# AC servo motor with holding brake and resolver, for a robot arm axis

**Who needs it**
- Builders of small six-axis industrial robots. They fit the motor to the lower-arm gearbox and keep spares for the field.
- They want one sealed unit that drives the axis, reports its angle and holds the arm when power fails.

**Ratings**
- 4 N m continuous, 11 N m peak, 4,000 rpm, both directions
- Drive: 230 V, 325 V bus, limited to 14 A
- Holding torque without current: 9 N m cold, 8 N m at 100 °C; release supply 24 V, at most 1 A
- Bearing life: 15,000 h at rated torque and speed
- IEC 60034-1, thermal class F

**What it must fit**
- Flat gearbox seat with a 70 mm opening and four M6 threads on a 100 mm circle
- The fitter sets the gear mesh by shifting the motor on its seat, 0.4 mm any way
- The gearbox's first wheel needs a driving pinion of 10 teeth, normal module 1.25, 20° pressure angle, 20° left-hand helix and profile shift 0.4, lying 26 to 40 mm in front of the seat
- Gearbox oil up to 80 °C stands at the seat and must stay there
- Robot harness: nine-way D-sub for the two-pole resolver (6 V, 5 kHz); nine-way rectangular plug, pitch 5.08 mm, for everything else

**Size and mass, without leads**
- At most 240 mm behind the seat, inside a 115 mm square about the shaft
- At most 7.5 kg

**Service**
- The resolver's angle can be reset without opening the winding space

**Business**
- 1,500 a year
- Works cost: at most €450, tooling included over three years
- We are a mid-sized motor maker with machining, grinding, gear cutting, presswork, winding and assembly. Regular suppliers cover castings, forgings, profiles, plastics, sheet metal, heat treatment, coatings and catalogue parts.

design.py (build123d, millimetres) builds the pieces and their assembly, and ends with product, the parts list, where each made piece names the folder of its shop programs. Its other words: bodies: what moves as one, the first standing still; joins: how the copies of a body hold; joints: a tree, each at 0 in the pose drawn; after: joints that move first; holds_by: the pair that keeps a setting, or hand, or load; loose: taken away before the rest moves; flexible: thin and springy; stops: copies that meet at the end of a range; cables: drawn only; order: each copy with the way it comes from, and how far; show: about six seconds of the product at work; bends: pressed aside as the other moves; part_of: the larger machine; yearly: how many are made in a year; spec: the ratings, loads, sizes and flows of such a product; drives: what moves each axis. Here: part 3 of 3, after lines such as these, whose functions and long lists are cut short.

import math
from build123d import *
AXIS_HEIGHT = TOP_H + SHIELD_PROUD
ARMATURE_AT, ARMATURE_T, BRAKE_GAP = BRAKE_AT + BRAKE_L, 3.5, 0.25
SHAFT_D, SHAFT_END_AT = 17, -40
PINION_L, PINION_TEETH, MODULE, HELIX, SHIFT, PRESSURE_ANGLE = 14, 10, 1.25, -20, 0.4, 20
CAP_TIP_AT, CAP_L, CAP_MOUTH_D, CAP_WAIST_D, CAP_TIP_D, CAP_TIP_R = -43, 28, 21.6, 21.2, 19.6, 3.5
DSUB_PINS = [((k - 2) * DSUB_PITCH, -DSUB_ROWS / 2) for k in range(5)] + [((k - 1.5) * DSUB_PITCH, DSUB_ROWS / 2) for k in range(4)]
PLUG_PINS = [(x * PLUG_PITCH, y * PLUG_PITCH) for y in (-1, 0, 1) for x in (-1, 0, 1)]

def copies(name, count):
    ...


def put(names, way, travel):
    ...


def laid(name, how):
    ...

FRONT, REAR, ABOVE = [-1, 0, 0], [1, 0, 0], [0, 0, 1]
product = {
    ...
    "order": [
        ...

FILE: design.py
        put("Signal grommet-1", REAR, 15), laid("Signal sleeve-1", "threaded"), laid("Cable tie-1", "tied"), put("Resolver cover-1", REAR, 25),
        put("Earth lug-1", REAR, 10), put("Earth washer-1", REAR, 10), put("Earth screw-1", REAR, 12), laid("Lead tie-1", "tied"),
        put("Cable clip-1", REAR, 10), laid("Power sleeve-1", "threaded"), put(copies("Cover washer", 3), REAR, 10), put([*copies("Cover screw", 2), "Clip screw-1"], REAR, 40),
        put(["Power plug-1", *copies("Power pin", len(PLUG_PINS) - 1), "Earth pin-1"], REAR, 30),
        put(["Signal plug shell-1", "Signal plug insert-1", *copies("Signal pin", len(DSUB_PINS))], [0, -1, 0], 30),
        put(["Nameplate-1", "Test sticker-1"], ABOVE, 10), put(copies("Drive screw", 2), ABOVE, 10),
        put("O-ring-1", FRONT, 50), put("Transport cap-1", FRONT, 35),
    ],
    "show": [{"move": {"cap": 2 * CAP_L}, "seconds": 1}, {"move": {"brake": BRAKE_GAP}, "seconds": 0.3}, {"move": {"shaft": 720}, "seconds": 2.2},
             {"move": {"shaft": 0}, "seconds": 2.2}, {"move": {"brake": 0}, "seconds": 0.3}],
    "spec": {
        "grams": 6600,
        "volts": 230, "watts": 1700,
        "mates": [["Front shield-1", "PCD 100"]],
        "loads": [{"joint": "shaft", "newton_metres": 11},
                  {"on": "Shaft-1", "newtons": 1800, "way": [0, 0, -1], "at": [SHAFT_END_AT + PINION_L / 2, 0, AXIS_HEIGHT]},  # the tooth force at peak torque
                  {"on": "Shaft-1", "newtons": 600, "way": REAR, "at": [SHAFT_END_AT + PINION_L / 2, 0, AXIS_HEIGHT]}],  # and the thrust of its helix
    },
}
